Hi, we keep getting asked by small factories, shops and hospital wards for a robot that simply carries things. I want one in our catalogue: a self-driving platform carrier with a flat load deck and a touch screen you can use standing up. You load it, tap a destination, and it drives there, comes back and charges itself. Plan on 200 a year. Parts and our own labour should stay under 4,500 euros, and I don't want a pile of tooling to pay off.

It carries 100 kg, and a 600 x 400 mm crate has to fit on the deck. Keep it within 1,100 mm long, 600 wide and 1,350 high, with the deck no higher than 250 so people don't lift far. It must turn on the spot in a 1.3 m aisle. Empty weight 80 kg at most, since two fitters roll it out of a van. It should do at least 1 m/s on the level, climb 5% for as long as the ramp lasts and short 1:12 ramps slowly, and get over 10 mm door sills. One charge has to last an 8 hour shift at an average of 85 W. Floors are indoors, hard and wet-mopped.

It works among people, so it has to see what stands around it, and it needs an emergency stop that doesn't depend on software. With the power off it must hold on a 1:12 ramp, yet staff must be able to push it away if it dies in a corridor. People will grab it and lean on it: allow 200 N along its length at whatever they hold, and 100 N on the screen. Our charging station is fixed: two contacts 40 mm apart, 62 mm above the floor.

# The design

**What the ramps and the aisle ask**

1. *Loads.* I size at the limits: 80 kg empty plus 100 kg, 180 kg gross, with 2% rolling drag (35 N). A 5% ramp needs 88 + 35 = 123 N, a 1:12 ramp 147 + 35 = 182 N. My first mass estimate was 64 kg; the parts as drawn add up to about 71 kg.

2. *Two driven wheels near mid-length.* They turn the robot on the spot by running against each other. The axle lies 50 mm ahead of the middle, so the far corner sweeps a circle of 1.14 m. An axle 300 mm behind the middle would sweep 1.6 m and miss the aisle.

**Keeping grip under a changing load**

3. *Rockers, not sprung wheels.* Each side has an arm with a drive wheel 175 mm behind its pivot and a castor 175 mm ahead. The body stands on the two pivots and two rear castors. With the load 50 mm behind the middle, the pivots take 312/587 = 53% of it, which adds 130 N to each tyre. With about 140 N empty (estimate), that makes 270 N. Wheels pressed down by fixed springs could match this only by taking 540 N of the empty robot's 697 N, which leaves 157 N for four castors. Rigid wheels would hang free in a dip.

4. *Arms.* They are 6061 aluminium, 20 x 32 mm, milled from plate. At the 20 mm pivot bore, 270 N x 175 mm gives 18 MPa. Polyurethane buffers end the swing at -3.6 and +4 degrees, so the wheel drops 11 mm and rises 12.

5. *Pitch springs.* The body can tip forward over its pivots, as when someone pulls at the handles. A spring under each arm's tail, held at 70 N by a screw, resists with 2 x 70 N x 0.27 m = 38 N m. It is set 0.3 mm clear on a flat floor, so it takes no grip there.

**Driving and holding without a gearbox**

6. *Hub motors, 165 mm, direct drive.*
   - 5% ramp: 123 N x 0.0825 m / 2 = 5.1 N m each, against 6 rated.
   - 1:12 ramp: 7.5 N m for seconds, against 17 peak.
   - Speed: 900 degrees/s gives 1.3 m/s.
   - The wheel runs on two 17 x 35 mm ball bearings in the hub.

   A geared motor beside each wheel would add a reducer, a coupling and a wheel bearing for torque that isn't needed. The cost aim decides for the hub.

7. *Spring-applied brakes, 8 N m each.* Holding on 1:12 takes 147 x 0.0825 / 2 = 6.1 N m. A key switch at the rear lifts both brakes for pushing and keeps the drive dead meanwhile. The stop button acts through a safety relay on the drive's two torque-off inputs, the brake supply and the motor relay.

**Seeing out from under the load**

8. *Two scanners in slots below the deck.* On top of the column a scanner would look over chairs and children, and a stack would hide the rear. Here each looks out through a gap whose floor is 165 mm up. It is 32 mm high to the deck's edge, less 4 mm for a light strip. The slot's back walls slant at the ends and widen the view. A depth camera looks up from the nose.

**Carrying 100 kg at 220 mm**

9. *Frame.* Two 50 x 25 x 2 mm steel rails stand on a 3 mm base plate. Posts carry the deck close to the pivots and the rear castors, so most of the load goes down without bending the rails far.

10. *Deck.* A 2 mm S355 plate has five 20 mm high tubes under it, resting on bearers 533 mm apart. 1,000 N at mid-span makes 133 N m: 31 MPa shared by all ribs, 184 MPa if one outer rib took it alone. The deck is drawn 3 mm clear of the shell, to keep load off it. But an outer rib loaded alone sags 2.1 mm, and the welded shell may be 2.5 mm off, so a wider gap has to be worked out.

11. *Shell in 2 mm aluminium.* The skirt band is about 2.8 m long and 167 mm high before cutting: 2.5 kg, against 7.3 kg in steel.

**Something to hold, something to read**

12. *Column.* A 6063 extrusion, 146 x 70 x 3 mm, has its screw ports in the section. A welded steel box would need threaded blocks at both ends. The column stands at the front and leaves about 850 mm of deck behind it.

13. *Handles.* 25 mm stainless tube. If all 200 N act at one end, 92 mm out, they bend the 11.8 mm spigot at 114 MPa.

14. *Head.* Two printed nylon shells on a 5 mm S355 bracket. 100 N at the screen's top acts 147 mm above the bracket's narrowest section, where wire slot and screw holes leave 37 mm: 95 MPa. The shells' screw slots point at the middle, so the halves stay centred if they shrink differently.

**Making 200 a year**

- Laser and press brake: plates, trays, brackets, housings, shell.
- Saw and weld: frame and deck tubes. The welded steel is powder coated against wet floors.
- Lathe: pins, sleeves, spring posts and caps, handle plugs.
- Mill: swing arms.
- Powder printing: head, camera pocket, contact block, switch well. Resin printing: light diffusers.
- One extrusion die for the column and one mould for its ABS cap.
- Bought: braked motors, castors, 25.6 V 30 Ah battery, servo drive, safety relay, computer, scanners, camera, display, switches.

**Wiring that survives the swing and lets the top come off**

- Each motor lead is clipped to its arm and crosses to the drive with slack.
- Head, stop and button wires run down the column, rearward under the deck, and down to the power board.
- Three plugs part the top from the base, behind a door in the side.
- Diodes keep the charging contacts dead away from the station.

**Assembly and service**

1. Weld and coat frame, shell and deck.
2. Fit buffers, springs, arms with motors, pins, castors and wheel housings. Set the spring screws on a flat plate now, while they can be reached from above.
3. Fit electronics, scanners, camera and battery; lay the harness.
4. Lower the shell and screw it on from below. The base plate's 9 mm holes allow for welding error.
5. Build column, handles and head on the deck.
6. Lower the top, slide it back until its three pins sit in the frame, run in four captive screws through the front slot, and plug it in.
7. Test stop, brakes and release with the wheels raised.

Changing the battery means taking the top off, so it is workshop work.

**Check against the brief**

The model below has none of the changes asked for here. They all hold up its release, and are still to be priced.

- *Payload 100 kg:* met for a crate behind the column. More than about 85 kg beside the column dips the nose. On ramps the load's centre must stay within 200 mm behind the middle. Low bars across the deck, with sloping covers beyond them, must keep loads out of both places; where they stand has to be worked out for short loads too. The overhanging tail is to be proof-loaded.
- *Crate 600 x 400:* met, about 850 x 510 mm free, of which the bars must leave 600 mm.
- *Size:* met, about 961 x 512 x 1,200 mm over contacts and screw heads, within 1,100 x 600 x 1,350.
- *Deck height:* met, 220 mm of the 250 allowed.
- *Aisle:* met, a 1.14 m circle in 1.3 m.
- *Mass:* met by estimate as drawn, about 71 kg against 80. A 40 Ah pack makes it 73.5 kg, which leaves 6.5 kg for all the other changes; whether they keep within that is to be weighed.
- *Speed:* met, 1.3 m/s where 1 is asked.
- *Ramps:* motor torque met, 5.1 of 6 N m on 5% and 7.5 of 17 on 1:12. Grip to be tested: at the foot of a 1:12 ramp I expect to need a friction of 0.5 empty. If wet tyres give less, they need a grippier tread.
- *10 mm sill:* missed from a standstill. A 63 mm castor needs 1.07 times its load, about 490 N for the front pair, and the tyres give 324 N at a friction of 0.6. Rolling over it is to be tested. It needs larger castors and a run-up, to be worked out for the rear pair too. Room to swivel has to be found for them: the front ones now clear the rails by about 7 mm.
- *8 hours:* met by a new pack only. It shuts down at 5% charge, so a new pack gives 0.95 x 768 Wh / 85 W = 8.6 h. Once it has lost about 7% of its capacity, it falls short. A 40 Ah pack, about 2.5 kg heavier, cures that: 0.95 x 0.8 x 1,024 Wh / 85 W = 9.2 h with a fifth worn away. It may take a third more room; whether it fits under the deck has to be checked.
- *Wet-mopped floors:* coated steel; to be tested. The base plate is open at its air slots and castor wells, and the power board stands 9 mm above it: splash guards must be designed.
- *Seeing around it:* partly missed. A blind wedge reaches about 0.5 m out from each flank, and nothing looks at the floor. Stairs must be fenced in the map, low obstacles kept off routes, and people kept clear when it turns. Sensors along both flanks and looking down at both ends must stop it in time; their reach has to be worked out.
- *Emergency stop:* met, in hardware: its contacts open the safety relay without software.
- *Holding on 1:12:* brake torque met, 8 against 6.1 N m. Grip on a wet ramp is to be tested.
- *Pushing when dead:* partly missed. The key lifts the brakes with the stop button let out, except when the pack itself has cut out. Then the brakes need 24 V at the charge socket, with the main switch on. A small reserve battery for the key switch must take over here; its size has to be worked out. The key is meant to stay with the supervisor, but staff must have one at hand too.
- *200 N at the handles:* missed in strength. The handles' top is 777 mm above the pivots. At 857 mm a forward pull there would lift the rear castors at about 186 N and dip the nose onto the buffers; at 777 mm it takes 186 x 857 / 777 = 205 N. That is 5 N to spare on an estimated weight, so a pull on the finished robot must prove it. At the head's top edge, 1,108 mm above the pivots, 144 N would dip the nose; whether the 200 N applies there too is an open question to the buyer. Strength falls short: 200 N x 0.65 m puts up to 130 N m into the column's foot, and the deck plate behind the column is the weak place. Going by the screen's margin it bears at most 1.2 x 100 N x 0.98 m = 118 N m, so it must be stiffened and then tested; how to stiffen it has to be worked out.
- *100 N on the screen:* to be tested. I expect a margin of only 1.1 to 1.2 in the deck plate. A 7 mm bezel would have as little in its top bar, so it is 8 mm thick. The bar's strength grows with the square of that: at least 1.1 x 8² / 7² = 1.4.
- *Screen used standing:* met, its middle is 1,105 mm up, about elbow height, and it leans back 15 degrees.
- *Charging station:* met, contacts 40 mm apart at 62 mm. The software that drives and docks it isn't in the model; it must dock within 14 mm to either side.
- *Cost:* not costed. Before release, parts and labour must be priced against 4,500 euros, and die and mould quoted. Direct drive, sheet and tube, and only one die and one mould serve it.

design.py (build123d, millimetres) builds the pieces and their assembly, and ends with product, the parts list, where each made piece names the folder of its shop programs. Its other words: bodies: what moves as one, the first standing still; joins: how the copies of a body hold; joints: a tree, each at 0 in the pose drawn; stops: copies that meet at the end of a range; followers: pushed along until they touch; rolls: how it runs on the floor; springs: their two ends; order: each copy with the way it comes from, and how far; show: about six seconds of the product at work; along: threaded on before the wire is fixed; carries: the load of its use; yearly: how many are made in a year; spec: the ratings, loads, sizes and flows of such a product; drives: what moves each axis; tools: tool points with their payload; harnesses: wires and cables with their ends, holds and runs, cut to length. Part 1 of 4:

FILE: design.py
"""Platform carrier robot: a low base on two braked hub motors and four castors, a load deck, and a column with handles and a screen."""

import math

from build123d import *


# Outside of the base; the front is -y
LENGTH, WIDTH, CORNER_R = 960, 510, 75
CLEARANCE = 27  # floor to skirt
SLOT_Z = 165  # floor of both lidar slots
DECK_Z, DECK_EDGE, DECK_R = 220, 23, 50
SKIN = 2  # sheet of shell, deck and light brackets
SEAM, WELD_GAP = 1, 0.1
EDGE_BREAK, BAND_BREAK = 0.5, 0.2  # on the open edges of the plates and the rolled bands, which are too large to tumble
DECK_GAP = 3  # between shell and deck, so that the deck never bears on the shell
NECK_TOP = DECK_Z - DECK_EDGE - DECK_GAP
FRONT_NECK = (-190, 194, -302)  # y where the slot ends at the side; x and y of the back wall's corner
REAR_NECK = (140, 215, 330)
NECK_LAND = 6  # floor left inside the back wall
LIGHT_Z, LIGHT_H, LIGHT_RUN = 122, 10, 22  # corner lights run on past the corner's arc
LIGHT_BOARD, LIGHT_BOARD_R, LIGHT_POSTS = (90, 16), 48, 76
RECESS_W, RECESS_SPLAY, RECESS_DEEP, RECESS_SLOPE = 100, 11, 19, 45
WINDOW = (60, 17, 1.5)
STRIP_W, STRIP_H, STRIP_DROP = 6, 12, 4  # light strips inside the deck's rim
STRIP_ENDS = (-210, 185)
SERVICE_NOTCH = (270, 114)  # width and top of the opening for the rear panel
DOOR, DOOR_AT, DOOR_PITCH, DOOR_STRIP = (154, 74), (178, 99), (138, 48), (26, 5)  # service door in the right side; its strips' width and hole offset
TAB_W, TAB_LEG, TAB_X, TAB_YS = 24, 21, 239, (-340, -200, 135, 295)
TAB_HOLE, TAB_WASHER, LIDAR_PLAY = 9, (4.3, 16, 1.2), 3.5  # the welded shell may be 2.5 off in every direction

# Holes and fasteners
CLEAR = {3: 3.4, 4: 4.5, 5: 5.5, 6: 6.6, 8: 9}
PITCH = {3: 0.5, 4: 0.7, 5: 0.8, 6: 1, 8: 1.25}
RIVET_HOLE, RIVET_SINK = 6, 7.4  # blind rivet nut M4, countersunk flush
GROMMET_HOLE, GROMMET_D = 30, 37
CLINCH_HOLE, STANDOFF_HOLE, PILOT, PCB_HOLE, PCB_T = 5.4, 4.2, 2.3, 3.2, 1.6

# Frame
PLATE_Z, PLATE_T, PLATE_GAP = 30, 3, 3
PLATE_TOP = PLATE_Z + PLATE_T
TUBE, TUBE_WALL, TUBE_R = 25, 2, 3
RAIL_X, RAIL_H, RAIL_ENDS = 62.5, 50, (-463, 471)
RAIL_TOP = PLATE_TOP + RAIL_H
OUTRIGGER_L, POST_X, PORTAL_YS = 130, 185, (-250, 283)
BRACE_L = 98  # short tubes off the rail, under each arm's two buffers
BEARER, BEARER_T = (390, 30), 6
DECK_SCREW_XS, VENT_XS = (-155, -115, 115, 155), (-135, -95, 95, 135)
DECK_SCREW_Z, ACCESS_D = 180, 12  # the deck's screws are reached along the front lidar slot, with the robot on its wheels
FERRULE, FERRULE_HOLE, FERRULE_FIT, FERRULE_FLOOR, FERRULE_FLOAT = (14, 11.5), 10, 0.06, 1, 0.8  # keeps each of them captive, and lets it float so far each way
DECK_PIN, DECK_PIN_NOSE, DECK_PIN_ROOT, DECK_PIN_PLAY = (10, 11), 2, (8, 4), 0.6
PIN_FLOAT = 1.2  # above and below each pin: only the ribs on the bearers fix the deck's height
REAR_PIN_X, PIN_SLOT, REAR_GAP = 90, 16, 2  # the front pin centres the deck; the rear pins only keep its tail from lifting, and the rear bar stands off its bearer
FRONT_PANEL, REAR_PANEL, END_T = (158, 60), (282, 87), 4
BRIDGE_W, BRIDGE_H, BRIDGE_END = 100, 25, 40

# Deck, underside
RIB_H, RIB_L, INNER_RIB_W, OUTER_RIB_W, INNER_RIB_X = 20, 930, 30, 20, 85
MIDDLE_RIB_ENDS = (-282, RIB_L / 2)
PAD_T, DOUBLER_L = 6, 90
RIB_Z = DECK_Z - SKIN - RIB_H
POST_TOP = RIB_Z - 5
COVER, COVER_Y, COVER_PITCH = (200, 175, 1), -375, 130

# Castors
CASTOR_D, CASTOR_W, CASTOR_GAP, TRAIL = 63, 56, 14, 25
FRONT_CASTOR, REAR_CASTOR = (145, -400), (180, 362)
CASTOR_PLATE, CASTOR_PLATE_T, CASTOR_PITCH, CASTOR_WELL = 70, 6, 54, 132
CASTORS = [(s * x, y) for x, y in (FRONT_CASTOR, REAR_CASTOR) for s in (1, -1)]

# Drive wheels
WHEEL_D, WHEEL_W, TRACK, AXLE_Y = 165, 50, 410, -50
AXLE_Z = WHEEL_D / 2
RIM_D, AXLE_D, AXLE_FLATS, WHEEL_WELL = 135, 16, 14, (60, 160)
HUB_BEARING, HUB_BEARING_Z = (17, 35, 10), 17  # 6003-2RS
BRAKE_D, BRAKE_WELL = 94, (53, 66)  # the well reaches inward from the tyre's middle

# Suspension: each swing arm is a rocker with a drive wheel behind its pivot and a front castor ahead of it, so that load on the deck adds grip
ARM_X, ARM_W, ARM_H, ARM_L = FRONT_CASTOR[0], 20, 32, 175  # the pivot lies midway between wheel and castor
ARM_STEP, ARM_TAIL, TAIL_END, TAIL_H, ARM_RAMP, NOSE_BUFFER = 207, 238, 251, 23, 16, 85
ARM_TOE, ARM_END, TOE_RISE, TOE_R, TOE_HOLE = 270, 284, 3, 20, 14  # the crowned toe behind the tail bears on the middle of the spring's cap
SWING = (-3.6, 4)  # degrees between the buffers: the wheel drops 11 and rises 12; the foot or crest of a 1:12 ramp takes 3.3
CLAMP_GAP, CLAMP_PITCH, AXLE_SLOT, SLOT_R, CAP = 1, 36, 16.2, 4.2, (20, 58, 12)  # screws at 7 N m: 4.4 kN each
ARM_Z = AXLE_Z - AXLE_FLATS / 2 + CLAMP_GAP  # the arm's underside
PIVOT_Y, PIVOT_Z = AXLE_Y - ARM_L, ARM_Z + ARM_H / 2
ARM_CASTOR = FRONT_CASTOR[1] - PIVOT_Y
SHOE, SHOE_T, SHOE_PITCH = 74, 6, 50
ARM_NOSE = ARM_CASTOR - SHOE / 2
PIN_D, PIN_FIT, PIN_HEAD, PIN_GROOVE = 12, 0.03, (18, 3), (11.5, 1.1)  # H8/f7; DIN 471 groove
BUSH_D, BUSH_L, BUSH_FLANGE = 14, 12, (20, 1)
SLEEVE_D, SLEEVE_FIT, SLEEVE_L, SLEEVE_COLLAR = 20, 0.04, 40, 24  # spreads the bushes: 6 MPa on the outer one at full load
LUG_T, LUG_FOOT, LUG_R, LUG_SLANT = 5, 24, 16, 30
FORK = SLEEVE_L + 2 * BUSH_FLANGE[1] + 0.6  # between the lugs
PIN_GRIP = FORK + 2 * LUG_T + 0.8
CLIP_Y, CLIP_REACH, LEAD_D = ARM_L - 45, 11.5, 7
BUFFER, BUFFER_SEAT = (20, 17, 12), 2.8
BRACE_YS = (PIVOT_Y - NOSE_BUFFER, PIVOT_Y + ARM_TAIL)

# Pitch springs: one stands under each arm's toe, held at 70 N by a screw that is set 0.3 clear of the toe on a flat plate, so that it takes no grip from the tyres there.
# The nose can dip only against both of them: 38 N m, on top of the 122 N m of the body's weight
SPRING_WIRE, SPRING_D, SPRING_COILS, SPRING_FREE, SPRING_FITTED = 2, 24, 12, 108, 53  # 1.28 N/mm
SPRING_GUIDE, SPRING_POST_H, SPRING_SEAT, SPRING_ROOT, SPRING_THREAD = 18, 28, 2.5, (10, 2), 22  # the post's root is plug-welded from below
SPRING_CAP, SPRING_CAP_BORE = (4, 10), 6.2  # heights of flange and spigot
SPRING_TOP = PLATE_TOP + SPRING_SEAT + SPRING_FITTED
SPRING_TRAVEL = SPRING_TOP - SPRING_CAP[1] - PLATE_TOP - SPRING_POST_H
SPRINGS = [(s * ARM_X, PIVOT_Y + ARM_TOE) for s in (1, -1)]

# Wheel housings
HOUSING_W, HOUSING_R, HOUSING_Z, HOUSING_FOOT, BRAKE_ARCH = 58, 91, 94, 11, 102  # about the wheel at its highest

# Sensors
LIDAR_D, LIDAR_CAP_D, LIDAR_STEP, LIDAR_RISE = 45, 41, 16, 29
LIDAR_YS = (-420, 440)
LIDAR_BASE, LIDAR_BASE_H, LIDAR_PITCH, LIDAR_Z = 48, 20, 32, 140
HAT_FOOT = 13  # leg to screw
CAMERA, CAMERA_SETBACK, CAMERA_PITCH, CAMERA_FIX_Z = (68, 18, 14), 5.5, 44, 78

# Supply and electronics
BATTERY, BATTERY_Y = (200, 260, 95), 105
TRAY_T, TRAY_W, TRAY_LIP, STRAP_W, STRAP_X, FOAM_T, FOAM_FITTED = 1.5, 250, 20, 40, 115, 6, 4
BATTERY_Z = RAIL_TOP + TRAY_T
E_TRAY_W, E_TRAY_ENDS, E_TRAY_SCREW_YS = 170, (-210, -31), (-201, -42)
DRIVE, DRIVE_Y, DRIVE_PITCH = (116, 97, 42), -158, (80, 85)
CONTROL, CONTROL_AT, CONTROL_LIFT = (110, 62), (0, -68), 10
CONTROL_HOLES = [(x, y) for x in (-50, 50) for y in (-26, 26)]
POWER, POWER_AT, POWER_LIFT = (100, 160), (-178, 184), 12
POWER_HOLES = [(x, y) for x in (-45, 45) for y in (-75, 0, 75)]
COMPUTER, COMPUTER_AT, COMPUTER_PITCH = (46, 150, 85), (185, 155), (64, 120)
RELAY, RELAY_AT, RELAY_PITCH = (80, 22.5, 85), (-188, 77), 92
RESISTOR, RESISTOR_AT, RESISTOR_PITCH = (48, 66, 24), (0, -325), (37, 35)
FUSE_PITCH, FUSE_STUDS, FUSE_H = 58, 30, 16
BLADE_X, BLADE_PITCH, BLADE_TABS, BLADE_H = 80, 40, 18, 20  # holder of the brake release's fuse
KEY_AT, KEY_D, KEY_FLATS, KEY_DEEP, KEY_TABS = (109, 76), 19, 16, 34, (4.5, 8)  # the brake release's key switch, in a double-D hole
SWITCH_AT, SWITCH_D, SWITCH_FLANGE, SWITCH_PITCH, SWITCH_DEEP, SWITCH_STUDS = (-109, 76), 36, 4, 50, 30, 20
WELL, WELL_D, WELL_PITCH = (56, 72, 8), 40, (40, 50)  # sinks the knob inside the skirt's outline
CONTACT, CONTACT_X, CONTACT_Z = (28, 24, 4), 20, 62
BLOCK, BLOCK_BOSS, BLOCK_PITCH = (100, 36, 4), (60, 20, 6), 86
INLET_Z, INLET_HOLE, INLET_PITCH = 97, 24, (24, 19)  # XLR D-size cut-out, for a hand charger
INLET_PINS = [(-4, 0), (4, 0), (0, 4)]  # plus, minus and drive inhibit
REAR_FACE = RAIL_ENDS[1] + END_T
TIE_MOUNT = (19, 5)

# Column and handles
COLUMN_W, COLUMN_D, COLUMN_R, COLUMN_Y, COLUMN_L = 146, 70, 15, -413, 783
COLUMN_WALL, PORTS, PORT_CORE, PORT_SLIT, PORT_D = 3, (110, 44), 6.8, 3.2, 14
HANDLE_D, HANDLE_OUT, HANDLE_SPAN, HANDLE_Z = 25, 92, 190, 775  # any higher, and a pull of 200 N at their top could dip the nose
HANDLE_R = 25  # the tightest mandrel bend
HANDLE_WALL, PLUG_L, PLUG_BEVEL, HANDLE_VENT = 2, 15, 2, (3, 25)  # the bevel takes the weld, which is faced flush
SPIGOT_D, SPIGOT_L, SPIGOT_FIT, SPIGOT_NECK = 12, 42, 0.2, (8, 31.5, 3)  # the neck's diameter, start and width
SPIGOT_HOLES = (13, 16)  # the upper one places the handle; the lower one, hidden by the tube's end, lets its span be 2 off
YOKE, YOKE_Y = (40, 25, 20), 0.5  # one on each spigot: it floats with it, and stops on the inside of the wall
GRUB_X, GRUB_TIP, GRUB_L, GRUB_ACCESS = 39, 4.25, 10, 8  # cone points bear on the necks' flanks and draw the handles in
HATCH, PANEL, PANEL_PITCH = (58, 240, 10), (98, 266), (82, 120)  # opening and button panel at the back
BUTTON_ZS, BUTTON_HOLE = (825, 785), 19.2  # reset and power
LID_Z = DECK_Z + COLUMN_L + SKIN
LID_GROMMET_Y = -5

# Head: x across, y up the screen, z out of it
HEAD_W, HEAD_H, HEAD_R, HEAD_RIM, LEAN = 324, 198, 16, 12, 15
HEAD_Y, HEAD_Z = -428, 1105
SCREEN, EYE_Y, EYE_D = (294, 165), 93, 3
BEZEL_T, BEZEL_LIP, DISPLAY = 8, 1.5, (305, 176, 5)
HUMP, HEAD_DEEP, HEAD_WALL = (230, 140), 34, 2.5
HEAD_FLANK, HEAD_RIB, HEAD_RIB_Z = 2, 2.5, -10  # two ribs run from rim to rim through the mount's bosses
SADDLE, SADDLE_Y, SADDLE_Z = (30, 84), 22, -25.5  # under the display board each is low and wide
HEAD_SCREWS = [(x, y) for x in (-135, -45, 45, 135) for y in (-94, 94)] + [(-157.5, 0), (157.5, 0)]
HEAD_SLOT, HEAD_WELL = (4.2, 3.6), 7  # their slots point at the middle, so the shells stay centred though they shrink up to 0.9 apart
HEAD_SEAT, VESA, VESA_Y = 12, 75, -10  # VESA 75
ANDROID, ANDROID_Y, ANDROID_Z, ANDROID_PITCH = (100, 64), 22, -24, (90, 54)  # display board
BACKING_D, BACKING_GAP, BACKING_PITCH, PILOT_DEEP = 16, 4.4, (120, 120), 8.6
SPEAKER_AT, SPEAKER_D, ANTENNA_AT = (90, -20), 40, (86, 50)
BRACKET_T, BRACKET_R, BRACKET_FOOT, BRACKET_W, BRACKET_TOP, WIRE_SLOT = 5, 8, 126, 90, 38, 44
HOOD_W, HOOD_H, HOOD_FRONT, HOOD_DRAFT, HOOD_SCREWS = 137, 142, -25, 1, [(-18, -18), (18, -18)]
HOOD_PULL, HOOD_FILLET = 3, HEAD_WALL / 2  # the mould opens at this angle to the cap's foot, where its halves shut; radius of the inside corners
HOOD_WELL, HOOD_HOLE = (17, 10), 5.5  # the wells run along the mould's pull, and are long enough for the slanting driver
STOP_Y, STOP_HOLE, POD_W, POD_H, POD_ROOF = 68, 22.3, 70, 54, 3  # the stop button stands upright behind the head, clear of the load
POD_HOLE = 22.5  # it leans with the mould's slide, and leaves the upright button 22.3

UP = (Align.CENTER, Align.CENTER, Align.MIN)
DOWN = (Align.CENTER, Align.CENTER, Align.MAX)
SIDES = (1, -1)
HEAD = Location((0, HEAD_Y, HEAD_Z), (90 - LEAN, 0, 0))
LID = Location((0, COLUMN_Y, LID_Z))
HEAD_ON_LID = LID.inverse() * HEAD
NOSE = Location((0, SKIN - LENGTH / 2, SLOT_Z - SKIN))  # the shell's inner corner behind the recess
SLOPE = Location((0, (RECESS_DEEP - SKIN) / 2, (SKIN - RECESS_DEEP) / 2), (RECESS_SLOPE, 0, 0))  # middle of the sloping face
CAMERA_FOOT = Location((0, RAIL_ENDS[0] - END_T, CAMERA_FIX_Z))
CAMERA_BACK = NOSE * SLOPE * Pos(0, 0, -CAMERA_SETBACK - CAMERA[2])
PANEL_FACE = Location((0, COLUMN_Y + COLUMN_D / 2 + SKIN, HANDLE_Z), (90, 180, 0))


def grid(dx, dy, at=(0, 0)):
    """Four corners of a hole pattern."""
    return [(at[0] + i * dx / 2, at[1] + j * dy / 2) for i in SIDES for j in SIDES]


def spot(place, x=0, y=0, z=0):
    return tuple((place * Pos(x, y, z)).position)


def way(place, x=0, y=0, z=0):
    return tuple(Vector(spot(place, x, y, z)) - place.position)


def ring_path():
    """Centre line of a band round the base, with its seam at the rear."""
    x, y = (WIDTH - SKIN) / 2, (LENGTH - SKIN) / 2
    return [(-WELD_GAP, y), (-x, y), (-x, -y), (x, -y), (x, y), (WELD_GAP, y)]


def neck_path(neck):
    side_y, x, y = neck
    side_x = WIDTH / 2 - 1.5 * SKIN
    return [(-side_x, side_y), (-x, y), (x, y), (side_x, side_y)]


def hat_path(screw_x, height, foot=HAT_FOOT):
    leg, toe, low, high = screw_x - foot, screw_x + 8, SKIN / 2, height - SKIN / 2
    return [(-toe, low), (-leg, low), (-leg, high), (leg, high), (leg, low), (toe, low)]


def channel_path(width, height, t):
    half = (width - t) / 2
    return [(-half, height), (-half, t / 2), (half, t / 2), (half, height)]


def housing_path():
    middle, flat = HOUSING_Z - PLATE_TOP, HOUSING_R * math.tan(math.radians(22.5))
    half = [(flat, middle + HOUSING_R), (HOUSING_R, middle + flat), (HOUSING_R, SKIN / 2), (HOUSING_R + HOUSING_FOOT + 8, SKIN / 2)]
    return [(-y, z) for y, z in half[::-1]] + half


def camera_path():
    _, y, z = spot(CAMERA_FOOT.inverse() * CAMERA_BACK, 0, CAMERA[1] / 2, -SKIN / 2)
    return [(-SKIN / 2, -10), (-SKIN / 2, z - (y + SKIN / 2) * math.tan(math.radians(RECESS_SLOPE))), (y, z)]


def bracket_path():
    _, y, z = spot(HEAD_ON_LID, 0, BRACKET_TOP, -HEAD_DEEP - BRACKET_T / 2)
    return [(COLUMN_D / 2 - 4, BRACKET_T / 2), (y - (z - BRACKET_T / 2) * math.tan(math.radians(LEAN)), BRACKET_T / 2), (y, z)]


# Centre lines of the bent pieces
BRIDGE_PATH = channel_path(BRIDGE_W, BRIDGE_H, PLATE_T)
TRAY_PATH = channel_path(BATTERY[1] + 2 * TRAY_T + 1, TRAY_LIP, TRAY_T)
STRAP_PATH = hat_path(STRAP_X, BATTERY[2] + FOAM_FITTED + SKIN, STRAP_X - (BATTERY[0] + SKIN + 1) / 2)
HAT_PATH = hat_path(RAIL_X, LIDAR_Z - RAIL_TOP)
TAB_PATH = [(-TAB_LEG, SKIN / 2), (-SKIN / 2, SKIN / 2), (-SKIN / 2, TAB_LEG)]


def folded(plane, path, t, r, width):
    """Sheet of thickness t along a centre line in the plane, with inside radius r, half its width to each side."""
    points = [Vector(*p) for p in path]
    ways = [(b - a).normalized() for a, b in zip(points, points[1:])]
    lefts = [Vector(-w.Y, w.X) for w in ways]
    mitres = [lefts[0], *((a + b) / (1 + a.dot(b)) for a, b in zip(lefts, lefts[1:])), lefts[-1]]
    with BuildPart() as sheet:
        with BuildSketch(plane):
            with BuildLine():
                for s in SIDES:
                    radii = [r if s * a.cross(b).Z > 0 else r + t for a, b in zip(ways, ways[1:])]
                    FilletPolyline(*[p + m * (s * t / 2) for p, m in zip(points, mitres)], radius=radii)
                for k in (0, -1):
                    Line(points[k] + mitres[k] * (t / 2), points[k] - mitres[k] * (t / 2))
            make_face()
        extrude(amount=width / 2, both=True)
    return sheet.part


def cut_edges(sheet):
    """The edges round both faces of a band: the long sides of its narrow, cut faces."""
    cuts = [face for face in sheet.faces() if face.area < face.outer_wire().length * SKIN / 2]
    return ShapeList(edge for face in cuts for edge in face.edges() if edge.length > 1.5 * SKIN)


def box_tube(plane, w, h, length):
    with BuildPart() as tube:
        with BuildSketch(plane):
            RectangleRounded(w, h, TUBE_R)
            RectangleRounded(w - 2 * TUBE_WALL, h - 2 * TUBE_WALL, TUBE_R - TUBE_WALL, mode=Mode.SUBTRACT)
        extrude(amount=length)
    return tube.part


def turned(*profile):
    """A half section of (radius, z), revolved."""
    with BuildPart() as piece:
        with BuildSketch(Plane.XZ):
            Polygon(*profile, align=None)
        revolve(axis=Axis.Z)
    return piece.part


def ring(bore, outside, low, high):
    return turned((bore / 2, low), (outside / 2, low), (outside / 2, high), (bore / 2, high))


# ---- Frame

HAT_SCREW_YS = [y + s * LIDAR_PITCH / 2 for y in LIDAR_YS for s in SIDES]
RAIL_NUT_YS = (*E_TRAY_SCREW_YS, *HAT_SCREW_YS)
BUFFER_RUN = ARM_X - RAIL_X - TUBE / 2  # along its tube
HOUSING_SCREWS = grid(TRACK, 2 * (HOUSING_R + HOUSING_FOOT), (0, AXLE_Y))
UNIT_SCREWS = [*grid(*COMPUTER_PITCH, COMPUTER_AT), *grid(*RESISTOR_PITCH, RESISTOR_AT), *[(RELAY_AT[0] + s * RELAY_PITCH / 2, RELAY_AT[1]) for s in SIDES]]
INLET_SCREWS = [(s * INLET_PITCH[0] / 2, s * INLET_PITCH[1] / 2) for s in SIDES]
HOLDER_SCREWS = [*[(s * FUSE_PITCH / 2, 0) for s in SIDES], *[(BLADE_X, s * BLADE_PITCH / 2) for s in SIDES]]  # on the rear bridge
TABS = [(s, y) for s in SIDES for y in TAB_YS]
POWER_POSTS = [(POWER_AT[0] + x, POWER_AT[1] + y) for x, y in POWER_HOLES]
CONTROL_POSTS = [(CONTROL_AT[0] + x, CONTROL_AT[1] + y) for x, y in CONTROL_HOLES]


def make_base_plate():
    inset = SKIN + PLATE_GAP
    with BuildPart() as plate:
        with BuildSketch():
            RectangleRounded(WIDTH - 2 * inset, LENGTH - 2 * inset, CORNER_R - inset)
            with Locations(*CASTORS):
                Circle(CASTOR_WELL / 2, mode=Mode.SUBTRACT)
            with Locations(*[(s * TRACK / 2, AXLE_Y) for s in SIDES]):
                RectangleRounded(*WHEEL_WELL, 8, mode=Mode.SUBTRACT)
            with Locations(*[(s * (TRACK / 2 - BRAKE_WELL[0] / 2), AXLE_Y) for s in SIDES]):
                RectangleRounded(*BRAKE_WELL, 5, mode=Mode.SUBTRACT)
            with Locations(*[(s * TAB_X, y) for s, y in TABS]):
                Circle(TAB_HOLE / 2, mode=Mode.SUBTRACT)
            with Locations(*SPRINGS):
                Circle(SPRING_ROOT[0] / 2 + WELD_GAP, mode=Mode.SUBTRACT)
            with Locations(*POWER_POSTS):
                Circle(STANDOFF_HOLE / 2, mode=Mode.SUBTRACT)
            with Locations(*UNIT_SCREWS, *HOUSING_SCREWS):
                Circle(CLINCH_HOLE / 2, mode=Mode.SUBTRACT)
            with Locations(*[(s * 105, COMPUTER_AT[1]) for s in SIDES]):  # air slots
                with GridLocations(0, 16, 1, 8):
                    SlotOverall(36, 5, mode=Mode.SUBTRACT)
        extrude(amount=PLATE_T)
        underside = plate.faces().sort_by(Axis.Z)[0]
        chamfer([edge for wire in underside.wires() if wire.length > math.pi * TAB_WASHER[1] for edge in wire.edges()], EDGE_BREAK)  # all that no fastener covers
    return plate.part


def make_rail():
    with BuildPart() as rail:
        add(box_tube(Plane.ZX.offset(RAIL_ENDS[0]), RAIL_H, TUBE, RAIL_ENDS[1] - RAIL_ENDS[0]))
        with Locations(*[(0, y, RAIL_H / 2) for y in RAIL_NUT_YS]):
            CounterSinkHole(RIVET_HOLE / 2, RIVET_SINK / 2, 2 * TUBE_WALL, counter_sink_angle=90)
    return rail.part


def cross_tube(length):
    with BuildPart() as tube:
        add(box_tube(Plane.XY, TUBE, TUBE, length))
        with Locations(Location((0, TUBE / 2, BUFFER_RUN), (-90, 0, 0))):  # takes a buffer's rivet nut, or drains the tube
            CounterSinkHole(RIVET_HOLE / 2, RIVET_SINK / 2, 2 * TUBE_WALL, counter_sink_angle=90)
    return tube.part


def make_outrigger():
    return cross_tube(OUTRIGGER_L)


def make_pivot_brace():
    return cross_tube(BRACE_L)


def make_outer_post():
    return box_tube(Plane.XY, TUBE, TUBE, POST_TOP - PLATE_TOP - TUBE)


def make_inner_post():
    return box_tube(Plane.XY, TUBE, TUBE, POST_TOP - RAIL_TOP)


def cross_bar(screw_hole, pin_hole, slotted):
    """A flat bar on edge under the deck's ribs; its origin is on the line of the screws and pins."""
    with BuildPart() as bar:
        with BuildSketch():
            with Locations((0, RIB_Z - DECK_SCREW_Z - BEARER[1] / 2)):
                RectangleRounded(*BEARER, 2)
            with Locations(*[(x, 0) for x in DECK_SCREW_XS]):
                Circle(screw_hole / 2, mode=Mode.SUBTRACT)
            for x in (-REAR_PIN_X, 0, REAR_PIN_X):
                with Locations((x, 0)):
                    if slotted:
                        RectangleRounded(PIN_SLOT if x else pin_hole, DECK_PIN[0] + 2 * PIN_FLOAT, BEARER_T / 2, mode=Mode.SUBTRACT)
                    else:
                        Circle(pin_hole / 2, mode=Mode.SUBTRACT)
        extrude(amount=BEARER_T)
    return bar.part


def make_deck_bearer():
    return cross_bar(6, DECK_PIN[0] + DECK_PIN_PLAY, True)


def make_rear_bridge():
    with BuildPart() as bridge:
        add(folded(Plane.YZ, BRIDGE_PATH, PLATE_T, PLATE_T, 2 * (REAR_CASTOR[0] + BRIDGE_END)))
        with Locations(*[p for s in SIDES for p in grid(CASTOR_PITCH, CASTOR_PITCH, (s * REAR_CASTOR[0], 0))]):
            Hole(CLEAR[6] / 2)
        with Locations(*HOLDER_SCREWS):
            Hole(CLINCH_HOLE / 2)
    return bridge.part


def make_front_panel():
    with BuildPart() as panel:
        with BuildSketch():
            Rectangle(*FRONT_PANEL, align=(Align.CENTER, Align.MIN))
            with Locations(*[(s * CAMERA_PITCH / 2, CAMERA_FIX_Z - PLATE_TOP) for s in SIDES]):
                Circle(4 / 2, mode=Mode.SUBTRACT)
        extrude(amount=END_T)
        fillet(panel.edges().filter_by(Axis.Z).group_by(Axis.Y)[-1], 5)
    return panel.part


def double_d(play=0):
    """Section of the key switch's barrel, or of its hole."""
    with BuildSketch() as section:
        Circle((KEY_D + play) / 2)
        Rectangle(KEY_FLATS + play, 2 * KEY_D, mode=Mode.INTERSECT)
    return section.sketch


def make_rear_panel():
    key_hole = double_d(0.3)
    with BuildPart() as panel:
        with BuildSketch():
            Rectangle(*REAR_PANEL, align=(Align.CENTER, Align.MIN))
            with Locations((SWITCH_AT[0], SWITCH_AT[1] - PLATE_TOP)):
                Circle(WELL_D / 2 + 1, mode=Mode.SUBTRACT)
                with GridLocations(*WELL_PITCH, 2, 2):
                    Circle(CLEAR[4] / 2, mode=Mode.SUBTRACT)
            with Locations((KEY_AT[0], KEY_AT[1] - PLATE_TOP)):
                add(key_hole, mode=Mode.SUBTRACT)
            with Locations((0, INLET_Z - PLATE_TOP)):
                Circle(INLET_HOLE / 2, mode=Mode.SUBTRACT)
                with Locations(*[(x, -y) for x, y in INLET_SCREWS]):
                    Circle(3 / 2, mode=Mode.SUBTRACT)
            with Locations((0, CONTACT_Z - PLATE_TOP)):
                RectangleRounded(BLOCK_BOSS[0] + 1, BLOCK_BOSS[1] + 1, 3, mode=Mode.SUBTRACT)
                with GridLocations(BLOCK_PITCH, 0, 2, 1):
                    Circle(4 / 2, mode=Mode.SUBTRACT)
        extrude(amount=END_T)
        fillet(panel.edges().filter_by(Axis.Z).group_by(Axis.Y)[-1], 5)
    return panel.part


def make_battery_tray():
    with BuildPart() as tray:
        add(folded(Plane.YZ, TRAY_PATH, TRAY_T, TRAY_T, TRAY_W))
        with GridLocations(2 * STRAP_X, 0, 2, 1):
            Hole(CLINCH_HOLE / 2)
        with BuildSketch():  # the seams on the rails are welded through this opening
            RectangleRounded(2 * RAIL_X, BATTERY[1] - 80, 15)
        extrude(amount=TRAY_T, mode=Mode.SUBTRACT)
    return tray.part


def make_battery_strap():
    with BuildPart() as strap:
        add(folded(Plane.XZ, STRAP_PATH, SKIN, SKIN, STRAP_W))
        with GridLocations(2 * STRAP_X, 0, 2, 1):
            Hole(CLEAR[4] / 2)
    return strap.part


def make_battery_pad():
    with BuildPart() as pad:
        with BuildSketch():
            RectangleRounded(BATTERY[0] - 20, STRAP_W - 4, 3)
        extrude(amount=FOAM_T)
    return pad.part


def make_electronics_tray():
    with BuildPart() as tray:
        with BuildSketch():
            with Locations((0, sum(E_TRAY_ENDS) / 2)):
                RectangleRounded(E_TRAY_W, E_TRAY_ENDS[1] - E_TRAY_ENDS[0], 8)
            with Locations(*[(s * RAIL_X, y) for s in SIDES for y in E_TRAY_SCREW_YS]):
                Circle(CLEAR[4] / 2, mode=Mode.SUBTRACT)
            with Locations(*grid(*DRIVE_PITCH, (0, DRIVE_Y))):
                Circle(CLINCH_HOLE / 2, mode=Mode.SUBTRACT)
            with Locations(*CONTROL_POSTS):
                Circle(STANDOFF_HOLE / 2, mode=Mode.SUBTRACT)
        extrude(amount=SKIN)
    return tray.part


def make_lidar_bracket():
    with BuildPart() as bracket:
        add(folded(Plane.XZ, HAT_PATH, SKIN, SKIN, LIDAR_BASE))
        with GridLocations(2 * RAIL_X, LIDAR_PITCH, 2, 2):
            Hole(CLEAR[4] / 2)
        with GridLocations(LIDAR_PITCH, LIDAR_PITCH, 2, 2):
            Hole(CLEAR[3] / 2)
    return bracket.part


def make_camera_bracket():
    with BuildPart() as bracket:
        add(folded(Plane.YZ, camera_path(), SKIN, SKIN, CAMERA[0]))
        for place, size in ((Location(Plane.XZ), 4), (CAMERA_FOOT.inverse() * CAMERA_BACK, 3)):
            with Locations(place):
                with GridLocations(CAMERA_PITCH, 0, 2, 1):
                    Hole(CLEAR[size] / 2, 2 * SKIN)
    return bracket.part


def make_switch_well():
    with BuildPart() as well:
        with BuildSketch():
            RectangleRounded(*WELL[:2], 8)
            Circle(WELL_D / 2, mode=Mode.SUBTRACT)
            with Locations(*grid(*WELL_PITCH), *[(0, s * SWITCH_PITCH / 2) for s in SIDES]):  # for M4 inserts
                Circle(5 / 2, mode=Mode.SUBTRACT)
        extrude(amount=WELL[2])
    return well.part


def make_contact_block():
    with BuildPart() as block:
        with BuildSketch():
            RectangleRounded(*BLOCK[:2], 5)
        extrude(amount=BLOCK[2])
        chamfer(block.edges().group_by(Axis.Z)[-1], 1)
        with BuildSketch():  # insulates the screws from the panel
            RectangleRounded(*BLOCK_BOSS[:2], 3)
        extrude(amount=-BLOCK_BOSS[2])
        chamfer(block.edges().group_by(Axis.Z)[0], 0.8)
        with BuildSketch(Plane.XY.offset(BLOCK[2])):
            with GridLocations(2 * CONTACT_X, 0, 2, 1):
                RectangleRounded(CONTACT[0] + 0.8, CONTACT[1] + 0.8, 3)
        extrude(amount=-CONTACT[2] / 2, mode=Mode.SUBTRACT)
        with Locations(*[(s * CONTACT_X, 0, BLOCK[2] - CONTACT[2] / 2) for s in SIDES]):  # for the nut that clamps each contact metal to metal
            Hole(4.5, 3.8)
        with Locations(*[(s * x, 0) for s in SIDES for x in (CONTACT_X, BLOCK_PITCH / 2)]):
            Hole(CLEAR[4] / 2)
    return block.part


def make_charging_contact():
    with BuildPart() as contact:
        with BuildSketch():
            RectangleRounded(*CONTACT[:2], 3)
        extrude(amount=CONTACT[2])
        with Locations((0, 0, CONTACT[2])):
            CounterSinkHole(CLEAR[4] / 2, CLEAR[4], counter_sink_angle=90)  # ISO 10642 M4
    return contact.part


# ---- Suspension

def make_pivot_lug():
    drop, tube = PIVOT_Z - PLATE_TOP, PORTAL_YS[0] - PIVOT_Y
    hook = tube - TUBE / 2 + TUBE_R
    with BuildPart() as lug:
        with BuildSketch():
            with BuildLine():
                crown = CenterArc((0, 0), LUG_R, 0, 180 - LUG_SLANT)
                Polyline(crown @ 1, (hook, TUBE + LUG_T - drop), (hook, -drop), (LUG_FOOT, -drop), (LUG_R, 0))
            make_face()
            Circle(PIN_D / 2, mode=Mode.SUBTRACT)
            with Locations((tube, -drop)):  # it hooks over the outrigger
                RectangleRounded(TUBE + 2 * WELD_GAP, 2 * (TUBE + WELD_GAP), TUBE_WALL, mode=Mode.SUBTRACT)
        extrude(amount=LUG_T)
    return lug.part


CLIP_Z = AXLE_Z + CLIP_REACH - PIVOT_Z  # the lead's clip screw, above the pivot's level
BORE_LEAD_IN = 0.5
SHOE_SCREW_YS = [ARM_CASTOR + s * SHOE_PITCH / 2 for s in SIDES]


def arm_outline():
    """Side view of the swing arm about its pivot."""
    half, roof, seat = ARM_H / 2, AXLE_Z + AXLE_FLATS / 2 - PIVOT_Z, RAIL_TOP + SHOE_T - PIVOT_Z
    near, far, tail, heel = ARM_L - AXLE_SLOT / 2, ARM_L + AXLE_SLOT / 2, half - TAIL_H, ARM_NOSE + SHOE + 4
    with BuildSketch() as outline:
        with BuildLine():
            FilletPolyline((0, -half), (near, -half), (near, roof), (far, roof), (far, -half), (ARM_STEP, -half), (ARM_STEP + ARM_RAMP / 2, tail),
                           (TAIL_END, tail), (TAIL_END, TOE_RISE), (ARM_TOE, 0), (ARM_END, TOE_RISE),
                           (ARM_END, half), (ARM_NOSE, half), (ARM_NOSE, seat), (heel, seat), (heel + ARM_RAMP, -half), (-ARM_H, -half),
                           radius=[1, SLOT_R, SLOT_R, 1, 6, 6, 1, SLOT_R, TOE_R, 1, 3, 3, 1, 6, 6])
            Line((-ARM_H, -half), (0, -half))
        make_face()
    return outline.sketch


def make_swing_arm():
    with BuildPart() as arm:
        extrude(Plane.YZ * arm_outline(), amount=ARM_W / 2, both=True)
        for s in SIDES:
            with Locations(Location((s * ARM_W / 2, 0, 0), (0, s * 90, 0))):
                CounterSinkHole(SLEEVE_D / 2, SLEEVE_D / 2 + BORE_LEAD_IN, counter_sink_angle=90)
        with Locations(Location((0, CLIP_Y, CLIP_Z), (0, 90, 0))):
            Hole(4 / 2)
        with Locations(*[(0, ARM_L + s * CLAMP_PITCH / 2) for s in SIDES]):
            Hole(8 / 2)
        with Locations(*[(0, y) for y in SHOE_SCREW_YS]):
            Hole(CLEAR[6] / 2)
        with Locations((0, ARM_TOE)):  # the spring's screw passes, and is set from above
            Hole(TOE_HOLE / 2)
    return arm.part


def make_castor_shoe():
    with BuildPart() as shoe:
        with BuildSketch():
            RectangleRounded(SHOE, SHOE, 6)
            with GridLocations(CASTOR_PITCH, CASTOR_PITCH, 2, 2):
                Circle(CLEAR[6] / 2, mode=Mode.SUBTRACT)
            with GridLocations(0, SHOE_PITCH, 1, 2):
                Circle(6 / 2, mode=Mode.SUBTRACT)
        extrude(amount=SHOE_T)
    return shoe.part


def make_axle_cap():
    with BuildPart() as cap:
        with BuildSketch():
            RectangleRounded(*CAP[:2], 3)
            with GridLocations(0, CLAMP_PITCH, 1, 2):
                Circle(CLEAR[8] / 2, mode=Mode.SUBTRACT)
        extrude(amount=CAP[2])
    return cap.part


PIN_L = PIN_GRIP + 4.4
EDGE = 0.5  # lead-in of the turned pieces


def make_pivot_pin():
    with BuildPart() as pin:
        Cylinder((PIN_D - PIN_FIT) / 2, PIN_L, align=UP)
        chamfer(pin.edges().sort_by(Axis.Z)[-1], 2 * EDGE)
        Cylinder(PIN_HEAD[0] / 2, PIN_HEAD[1], align=DOWN)
        add(ring(PIN_GROOVE[0], PIN_HEAD[0], PIN_GRIP, PIN_GRIP + PIN_GROOVE[1]), mode=Mode.SUBTRACT)
    return pin.part


def make_pivot_sleeve():
    with BuildPart() as sleeve:
        Cylinder((SLEEVE_D + SLEEVE_FIT) / 2, SLEEVE_L)
        chamfer(sleeve.edges().sort_by(Axis.Z)[-1], EDGE)
        with Locations((0, 0, -ARM_W / 2)):
            Cylinder(SLEEVE_COLLAR / 2, (SLEEVE_L - ARM_W) / 2, align=DOWN)
        for s in SIDES:
            with Locations(Location((0, 0, s * SLEEVE_L / 2), (90 - 90 * s, 0, 0))):
                CounterSinkHole(BUSH_D / 2, BUSH_D / 2 + BORE_LEAD_IN, counter_sink_angle=90)
    return sleeve.part


def make_spring_post():
    with BuildPart() as post:
        Cylinder(SPRING_GUIDE / 2, SPRING_POST_H, align=UP)
        chamfer(post.edges().sort_by(Axis.Z)[-1], 2 * EDGE)
        Cylinder(SPRING_D / 2, SPRING_SEAT, align=UP)
        Cylinder(SPRING_ROOT[0] / 2, SPRING_ROOT[1], align=DOWN)
        with Locations((0, 0, SPRING_POST_H)):
            Hole(6 / 2, SPRING_THREAD)
            Hole((6 - PITCH[6]) / 2, SPRING_THREAD + 2 * PITCH[6])
    return post.part


def make_pitch_spring():
    return ring(SPRING_D - 2 * SPRING_WIRE, SPRING_D, 0, SPRING_FITTED)


def make_spring_cap():
    with BuildPart() as cap:
        Cylinder(SPRING_GUIDE / 2, SPRING_CAP[1], align=DOWN)
        chamfer(cap.edges().sort_by(Axis.Z)[0], 2 * EDGE)
        Cylinder(SPRING_D / 2, SPRING_CAP[0], align=UP)
        Hole(SPRING_CAP_BORE / 2)
    return cap.part


def make_wheel_housing():
    with BuildPart() as housing:
        add(folded(Plane.YZ, housing_path(), SKIN, SKIN, HOUSING_W))
        with GridLocations(0, 2 * (HOUSING_R + HOUSING_FOOT), 1, 2):
            Hole(CLEAR[4] / 2)
    return housing.part


def housing_cheek(arched):
    """It reaches to the middle of the housing's edge, which leaves a corner for the weld."""
    with BuildPart() as cheek:
        with BuildSketch():
            Polygon(*housing_path()[-2:0:-1], align=None)
            if arched:
                SlotCenterToCenter(2 * (HOUSING_Z - PLATE_TOP), BRAKE_ARCH, rotation=90, mode=Mode.SUBTRACT)
        extrude(amount=SKIN)
    return cheek.part


def make_inner_cheek():
    return housing_cheek(True)


def make_outer_cheek():
    return housing_cheek(False)


# ---- Shell

CORNERS = [Location((i * (WIDTH / 2 - CORNER_R), j * (LENGTH / 2 - CORNER_R), LIGHT_Z), (0, 0, turn))
           for i, j, turn in ((1, -1, -90), (-1, -1, 180), (1, 1, 0), (-1, 1, 90))]
LIGHT_SEAT = Rot(0, 0, 135) * Rot(90, 0, 0) * Pos(0, 0, LIGHT_BOARD_R)  # face of the light board, across its corner


def corner_bar(outer_r, t, height):
    """A bar with round ends that wraps a corner of the skirt."""
    r, run = outer_r - t / 2, LIGHT_RUN - LIGHT_H / 2
    with BuildPart() as bar:
        add(folded(Plane.XY, [(r, -run), (r, r), (-run, r)], t, outer_r - t, height))
        with Locations(Location((r, -run, 0), (0, 90, 0)), Location((-run, r, 0), (90, 0, 0)) * Rot(0, 0, -90)):
            Cylinder(height / 2, t, arc_size=180, rotation=(0, 0, 180), align=(Align.CENTER, Align.MIN, Align.CENTER))
    return bar.part


def make_skirt():
    with BuildPart() as skirt:
        add(folded(Plane.XY.offset((CLEARANCE + NECK_TOP) / 2), ring_path(), SKIN, CORNER_R - SKIN, NECK_TOP - CLEARANCE))
        for neck in (FRONT_NECK, REAR_NECK):  # the lidar slots
            with Locations((0, neck[0] + math.copysign(LENGTH / 2, neck[0]), SLOT_Z)):
                Box(2 * WIDTH, LENGTH, DECK_Z, align=UP, mode=Mode.SUBTRACT)
        with BuildSketch(Plane.XZ.offset(LENGTH / 2)):
            half, low = RECESS_W / 2, SLOT_Z - RECESS_DEEP
            Polygon((-half, low), (half, low), (half + RECESS_SPLAY, SLOT_Z), (-half - RECESS_SPLAY, SLOT_Z), align=None)
        extrude(amount=2 * SKIN, both=True, mode=Mode.SUBTRACT)
        with Locations((0, LENGTH / 2, 0)):
            Box(SERVICE_NOTCH[0], 4 * SKIN, SERVICE_NOTCH[1], align=UP, mode=Mode.SUBTRACT)
        with BuildSketch(Plane.YZ.offset(-WIDTH / 2)):
            with Locations(DOOR_AT):
                RectangleRounded(DOOR[0] + 2 * SEAM, DOOR[1] + 2 * SEAM, 5 + SEAM)
        extrude(amount=SKIN, mode=Mode.SUBTRACT)
        slot = corner_bar(CORNER_R + 1, SKIN + 2, LIGHT_H + 0.7)
        with Locations(*CORNERS):
            add(slot, mode=Mode.SUBTRACT)
        fillet([edge for edge in skirt.edges().group_by(Axis.Z)[0] if edge.length < 1.5 * SKIN], SKIN)  # the corners beside the rear panel
        chamfer(cut_edges(skirt), BAND_BREAK)
    return skirt.part


def make_service_door():
    with BuildPart() as door:
        with BuildSketch():
            RectangleRounded(*DOOR, 5)
            with GridLocations(*DOOR_PITCH, 2, 2):
                Circle(CLEAR[4] / 2, mode=Mode.SUBTRACT)
        extrude(amount=SKIN)
    return door.part


def make_door_strip():
    with BuildPart() as strip:
        with BuildSketch():
            with Locations((DOOR_STRIP[1], 0)):
                RectangleRounded(DOOR_STRIP[0], DOOR[1], 3)
            with GridLocations(0, DOOR_PITCH[1], 1, 2):
                Circle(CLINCH_HOLE / 2, mode=Mode.SUBTRACT)
        extrude(amount=SKIN)
    return strip.part


def slot_floor(neck, notched):
    side_y, x, y = neck
    end, inset = math.copysign(1, y), SKIN + WELD_GAP
    edge, start = WIDTH / 2 - SKIN - NECK_LAND, side_y - end * NECK_LAND
    half = [(x - NECK_LAND, y - end * NECK_LAND), (edge, start), (WIDTH, start), (WIDTH, end * LENGTH)]
    with BuildPart() as floor:
        with BuildSketch():
            RectangleRounded(WIDTH - 2 * inset, LENGTH - 2 * inset, CORNER_R - inset)
            Polygon(*[(end * u, v) for u, v in half], *[(-end * u, v) for u, v in half[::-1]], align=None, mode=Mode.INTERSECT)
            with Locations((0, LIDAR_YS[end > 0])):
                Circle(LIDAR_D / 2 + LIDAR_PLAY, mode=Mode.SUBTRACT)
            if notched:
                w, front = RECESS_W / 2, -LENGTH / 2
                Polygon((-w - RECESS_SPLAY, front), (w + RECESS_SPLAY, front), (w, front + RECESS_DEEP), (-w, front + RECESS_DEEP), align=None, mode=Mode.SUBTRACT)
        extrude(amount=SKIN, dir=(0, 0, 1))
    return floor.part


def make_front_slot_floor():
    return slot_floor(FRONT_NECK, True)


def make_rear_slot_floor():
    return slot_floor(REAR_NECK, False)


def slot_wall(neck, hole_xs):
    with BuildPart() as wall:
        add(folded(Plane.XY, neck_path(neck), SKIN, SKIN, NECK_TOP - SLOT_Z))
        with Locations(*[Location((x, neck[2], DECK_SCREW_Z - (SLOT_Z + NECK_TOP) / 2), (90, 0, 0)) for x in hole_xs]):
            Hole(ACCESS_D / 2, SKIN)  # the way to the deck's screws, and the warm air's way out
    return wall.part


def make_front_slot_wall():
    return slot_wall(FRONT_NECK, DECK_SCREW_XS)


def make_rear_slot_wall():
    return slot_wall(REAR_NECK, VENT_XS)


def make_shell_tab():
    with BuildPart() as tab:
        add(folded(Plane.XZ, TAB_PATH, SKIN, SKIN, TAB_W))
        with Locations((TAB_X - WIDTH / 2 + SKIN, 0)):
            Hole(CLINCH_HOLE / 2)
    return tab.part


def make_camera_pocket():
    deep, wall, lip = RECESS_DEEP - SKIN, 3, 9
    back = deep + wall * math.sqrt(2) - SKIN
    with BuildPart() as pocket:
        with BuildSketch(Plane.YZ):
            Polygon((0, 0), (0, -deep - lip), (SKIN, -deep - lip), (SKIN, -back), (back, -SKIN), (deep + lip, -SKIN), (deep + lip, 0), align=None)
        extrude(amount=RECESS_W / 2 + RECESS_SPLAY + 6, both=True)
        with BuildSketch(Plane(SLOPE * Rot(90, 0, 0))):  # the recess with its splayed cheeks
            half, rise = RECESS_W / 2, RECESS_DEEP * math.sin(math.radians(RECESS_SLOPE))
            Polygon((-half, 0), (half, 0), (half + RECESS_SPLAY, rise), (-half - RECESS_SPLAY, rise), align=None)
        extrude(amount=RECESS_DEEP, both=True, mode=Mode.SUBTRACT)
        with BuildSketch(Plane(SLOPE)):
            SlotOverall(WINDOW[0] + 0.7, WINDOW[1] + 0.7)
        extrude(amount=-WINDOW[2], mode=Mode.SUBTRACT)
        with BuildSketch(Plane(SLOPE)):
            SlotOverall(WINDOW[0] - 4, WINDOW[1] - 4)
        extrude(amount=-2 * wall, mode=Mode.SUBTRACT)
    return pocket.part


def make_camera_window():
    with BuildPart() as window:
        with BuildSketch():
            SlotOverall(*WINDOW[:2])
        extrude(amount=WINDOW[2])
    return window.part

def make_corner_diffuser():
    with BuildPart() as lens:
        add(corner_bar(CORNER_R + 0.3, SKIN + 1, 2 * LIGHT_H))
        with BuildSketch(Plane(LIGHT_SEAT)):  # its ends slant, so that it goes in along the corner's diagonal
            RectangleRounded((CORNER_R - SKIN + LIGHT_RUN - 0.6) * math.sqrt(2), LIGHT_H, 0.45 * LIGHT_H)
        extrude(amount=CORNER_R, both=True, mode=Mode.INTERSECT)
    with BuildPart() as diffuser:
        with Locations(LIGHT_SEAT):
            with GridLocations(LIGHT_POSTS, 0, 2, 1):
                Cylinder(3.5, CORNER_R, align=UP)
                Hole(PILOT / 2, 9)
        Cylinder(CORNER_R - 1.5 * SKIN, 2 * LIGHT_H, mode=Mode.INTERSECT)
        add(corner_bar(CORNER_R - SKIN - WELD_GAP, SKIN, LIGHT_H + 10))  # flange, bonded inside the skirt
        add(lens.part)
    return diffuser.part


def circuit_board(size, holes):
    with BuildPart() as board:
        with BuildSketch():
            Rectangle(*size)
            with Locations(*holes):
                Circle(PCB_HOLE / 2, mode=Mode.SUBTRACT)
        extrude(amount=PCB_T)
    return board.part


LIGHT_HOLES = [(s * LIGHT_POSTS / 2, 0) for s in SIDES]


def make_corner_light_board():
    return circuit_board(LIGHT_BOARD, LIGHT_HOLES)


def make_control_board():
    return circuit_board(CONTROL, CONTROL_HOLES)


def make_power_board():
    return circuit_board(POWER, POWER_HOLES)


# ---- Deck

def make_deck_plate():
    with BuildPart() as plate:
        with BuildSketch():
            RectangleRounded(WIDTH, LENGTH, DECK_R)
            with Locations((0, COLUMN_Y)):
                Circle(GROMMET_HOLE / 2, mode=Mode.SUBTRACT)
                with GridLocations(*PORTS, 2, 2):
                    Circle(CLEAR[8] / 2, mode=Mode.SUBTRACT)
        extrude(amount=SKIN)
        chamfer(plate.faces().sort_by(Axis.Z)[-1].outer_wire().edges(), EDGE_BREAK)
    return plate.part


def make_deck_rim():
    with BuildPart() as rim:
        add(folded(Plane.XY, ring_path(), SKIN, DECK_R - SKIN, DECK_EDGE - SKIN))
        chamfer(cut_edges(rim).group_by(Axis.Z)[0], BAND_BREAK)  # its upper edge is welded
    return rim.part


def make_inner_rib():
    with BuildPart() as rib:
        add(box_tube(Plane.ZX.offset(-RIB_L / 2), RIB_H, INNER_RIB_W, RIB_L))
        with Locations(*[Location((0, COVER_Y + s * COVER_PITCH / 2, -RIB_H / 2), (180, 0, 0)) for s in SIDES]):
            CounterSinkHole(RIVET_HOLE / 2, RIVET_SINK / 2, 2 * TUBE_WALL, counter_sink_angle=90)
    return rib.part


def make_outer_rib():
    return box_tube(Plane.ZX.offset(-RIB_L / 2), RIB_H, OUTER_RIB_W, RIB_L)


def make_middle_rib():
    return box_tube(Plane.ZX.offset(MIDDLE_RIB_ENDS[0]), RIB_H, OUTER_RIB_W, MIDDLE_RIB_ENDS[1] - MIDDLE_RIB_ENDS[0])


def make_deck_bar():
    return cross_bar(FERRULE_HOLE, DECK_PIN_ROOT[0] + 2 * WELD_GAP, False)


def make_deck_pin():
    with BuildPart() as pin:
        Cylinder(DECK_PIN[0] / 2, DECK_PIN[1], align=UP)
        chamfer(pin.edges().sort_by(Axis.Z)[-1], DECK_PIN_NOSE)
        Cylinder(DECK_PIN_ROOT[0] / 2, DECK_PIN_ROOT[1], align=DOWN)
    return pin.part


def make_deck_doubler():
    with BuildPart() as doubler:
        with BuildSketch():
            RectangleRounded(2 * INNER_RIB_X - INNER_RIB_W - 2 * WELD_GAP, DOUBLER_L, 3)
            with Locations((0, (DOUBLER_L - GROMMET_D) / 2)):  # the cables turn rearward in this notch
                RectangleRounded(GROMMET_D + 6, DOUBLER_L + 6, 12, mode=Mode.SUBTRACT)
            with GridLocations(*PORTS, 2, 2):
                Circle(CLEAR[8] / 2, mode=Mode.SUBTRACT)
        extrude(amount=PAD_T)
    return doubler.part


def make_cable_cover():
    with BuildPart() as cover:
        with BuildSketch():
            RectangleRounded(*COVER[:2], 6)
            with GridLocations(2 * INNER_RIB_X, COVER_PITCH, 2, 2):
                Circle(CLEAR[4] / 2, mode=Mode.SUBTRACT)
        extrude(amount=COVER[2])
    return cover.part


# ---- Column

def column_section():
    """The extrusion, with four open screw ports at the core size of M8."""
    with BuildSketch() as section:
        RectangleRounded(COLUMN_W, COLUMN_D, COLUMN_R)
        RectangleRounded(COLUMN_W - 2 * COLUMN_WALL, COLUMN_D - 2 * COLUMN_WALL, COLUMN_R - COLUMN_WALL, mode=Mode.SUBTRACT)
        with Locations(*[Location((x, y), 0 if y > 0 else 180) for x, y in grid(*PORTS)]):
            Circle(PORT_D / 2)
            Rectangle(5, (COLUMN_D - PORTS[1] - COLUMN_WALL) / 2, align=(Align.CENTER, Align.MIN))
            Circle(PORT_CORE / 2, mode=Mode.SUBTRACT)
            Rectangle(PORT_SLIT, PORT_D, align=(Align.CENTER, Align.MAX), mode=Mode.SUBTRACT)
    return section.sketch


PORT_THREAD = 26


def make_column():
    middle = HANDLE_Z - DECK_Z
    with BuildPart() as column:
        extrude(column_section(), amount=COLUMN_L)
        with Locations(*[(x, y, z) for x, y in grid(*PORTS) for z in (0, COLUMN_L) if z == 0 or y > 0]):
            Hole(8 / 2, PORT_THREAD)
        for s, d in zip(SIDES, SPIGOT_HOLES):
            with Locations(Location((0, 0, middle + s * HANDLE_SPAN / 2), (0, 90, 0))):
                Hole(d / 2)
        with BuildSketch(Plane.XZ.offset(-COLUMN_D / 2)):  # the opening for the buttons, and the driver's way to the handles' screws
            with Locations((0, middle)):
                RectangleRounded(*HATCH)
                with GridLocations(2 * GRUB_X, HANDLE_SPAN, 2, 2):
                    Circle(GRUB_ACCESS / 2)
        extrude(amount=COLUMN_WALL, mode=Mode.SUBTRACT)
        with Locations(Location((0, COLUMN_D / 2, middle), (-90, 0, 0))):
            with GridLocations(*PANEL_PITCH, 2, 3):
                CounterSinkHole(RIVET_HOLE / 2, RIVET_SINK / 2, 2 * COLUMN_WALL, counter_sink_angle=90)
    return column.part


def make_handle():
    half = HANDLE_SPAN / 2
    with BuildPart() as handle:
        with BuildLine(Plane.XZ):
            FilletPolyline((0, -half), (HANDLE_OUT, -half), (HANDLE_OUT, half), (0, half), radius=HANDLE_R)
        with BuildSketch(Plane.YZ):
            with Locations((0, -half)):
                Circle(HANDLE_D / 2)
                Circle(HANDLE_D / 2 - HANDLE_WALL, mode=Mode.SUBTRACT)
        sweep()
        with Locations((HANDLE_VENT[1], 0, -half - HANDLE_D / 2)):  # vents the tube while its plugs are welded
            Hole(HANDLE_VENT[0] / 2, 2 * HANDLE_WALL)
    return handle.part


PLUG_D = HANDLE_D - 2 * HANDLE_WALL - 0.2


def make_handle_plug():
    with BuildPart() as plug:
        Cylinder(PLUG_D / 2, PLUG_L, align=UP)
        chamfer(plug.edges().sort_by(Axis.Z)[-1], PLUG_BEVEL)
        chamfer(plug.edges().sort_by(Axis.Z)[0], EDGE)
        r, (neck, start, width) = (SPIGOT_D - SPIGOT_FIT) / 2, SPIGOT_NECK
        with Locations((0, 0, PLUG_L)):
            add(turned((0, 0), (r, 0), (r, start), (neck / 2, start), (neck / 2, start + width), (r, start + width + r - neck / 2),
                       (r, SPIGOT_L - 2 * EDGE), (r - 2 * EDGE, SPIGOT_L), (0, SPIGOT_L)))
    return plug.part


YOKE_X = COLUMN_W / 2 - COLUMN_WALL  # its outer end, which is its origin


def make_handle_yoke():
    with BuildPart() as yoke:
        with Locations((-YOKE[0] / 2, YOKE_Y)):
            Box(*YOKE)
        with Locations(Rot(0, 90, 0)):
            CounterSinkHole(SPIGOT_D / 2, SPIGOT_D / 2 + EDGE, counter_sink_angle=90)
        with Locations(Location((GRUB_X - YOKE_X, 0, 0), (-90, 0, 0))):
            Cylinder(6 / 2, YOKE[1], align=UP, mode=Mode.SUBTRACT)
    return yoke.part


def make_button_panel():
    with BuildPart() as panel:
        with BuildSketch():
            RectangleRounded(*PANEL, 8)
            with GridLocations(*PANEL_PITCH, 2, 3):
                Circle(CLEAR[4] / 2, mode=Mode.SUBTRACT)
            with Locations(*[(0, z - HANDLE_Z) for z in BUTTON_ZS]):
                Circle(BUTTON_HOLE / 2, mode=Mode.SUBTRACT)
        extrude(amount=SKIN)
    return panel.part


def make_column_lid():
    with BuildPart() as lid:
        with BuildSketch():
            RectangleRounded(COLUMN_W, COLUMN_D, COLUMN_R)
            with Locations((0, LID_GROMMET_Y)):
                Circle(GROMMET_HOLE / 2, mode=Mode.SUBTRACT)
            with Locations(*[(s * PORTS[0] / 2, PORTS[1] / 2) for s in SIDES]):
                Circle(CLEAR[8] / 2, mode=Mode.SUBTRACT)
        extrude(amount=SKIN)
    return lid.part


# ---- Head

def make_head_bracket():
    back = Plane(HEAD_ON_LID * Pos(0, 0, -HEAD_DEEP))
    with BuildPart() as bracket:
        add(folded(Plane.YZ, bracket_path(), BRACKET_T, BRACKET_R, BRACKET_FOOT))
        with BuildSketch(back):
            with Locations(*[(s * BRACKET_W, 0) for s in SIDES]):  # the upright is narrower than the foot
                RectangleRounded(BRACKET_W, 140, 10)
            with Locations(*grid(VESA, VESA, (0, VESA_Y))):
                Circle(CLEAR[4] / 2)
            with Locations(*HOOD_SCREWS):
                Circle(4 / 2)
        extrude(amount=-BRACKET_T, mode=Mode.SUBTRACT)
        with BuildSketch(back):  # the wire slot runs through the bend
            with Locations((0, -25)):
                Rectangle(WIRE_SLOT, 60, align=(Align.CENTER, Align.MAX))
        extrude(amount=-BRACKET_T, mode=Mode.SUBTRACT)
        Box(WIRE_SLOT, GROMMET_D + 2 * LID_GROMMET_Y + 3, 30, align=UP, mode=Mode.SUBTRACT)
        with Locations(*[(s * PORTS[0] / 2, PORTS[1] / 2) for s in SIDES]):
            Hole(CLEAR[8] / 2, 2 * BRACKET_T)
    return bracket.part


def head_body(wall=0, floor=0):
    """The back of the head, or with a wall the room inside it."""
    rim = (HEAD_W - 2 * wall, HEAD_H - 2 * wall, HEAD_R - wall)
    knee = Plane.XY.offset(0.6 * wall - HEAD_RIM)
    with BuildPart() as body:
        with BuildSketch(knee):
            RectangleRounded(*rim)
        with BuildSketch(Plane.XY.offset(floor - HEAD_DEEP)):
            RectangleRounded(HUMP[0] - wall, HUMP[1] - wall, HEAD_R - wall)
        loft(ruled=True)
        with BuildSketch(knee):
            RectangleRounded(*rim)
        extrude(amount=-BEZEL_T - knee.origin.Z)
    return body.part


def drafted_plan(width, front, rear):
    """Corners of a plan that narrows rearward."""
    near, far = width / 2, width / 2 - (rear - front) * math.tan(math.radians(HOOD_DRAFT))
    return [(-near, front), (near, front), (far, rear), (-far, rear)]
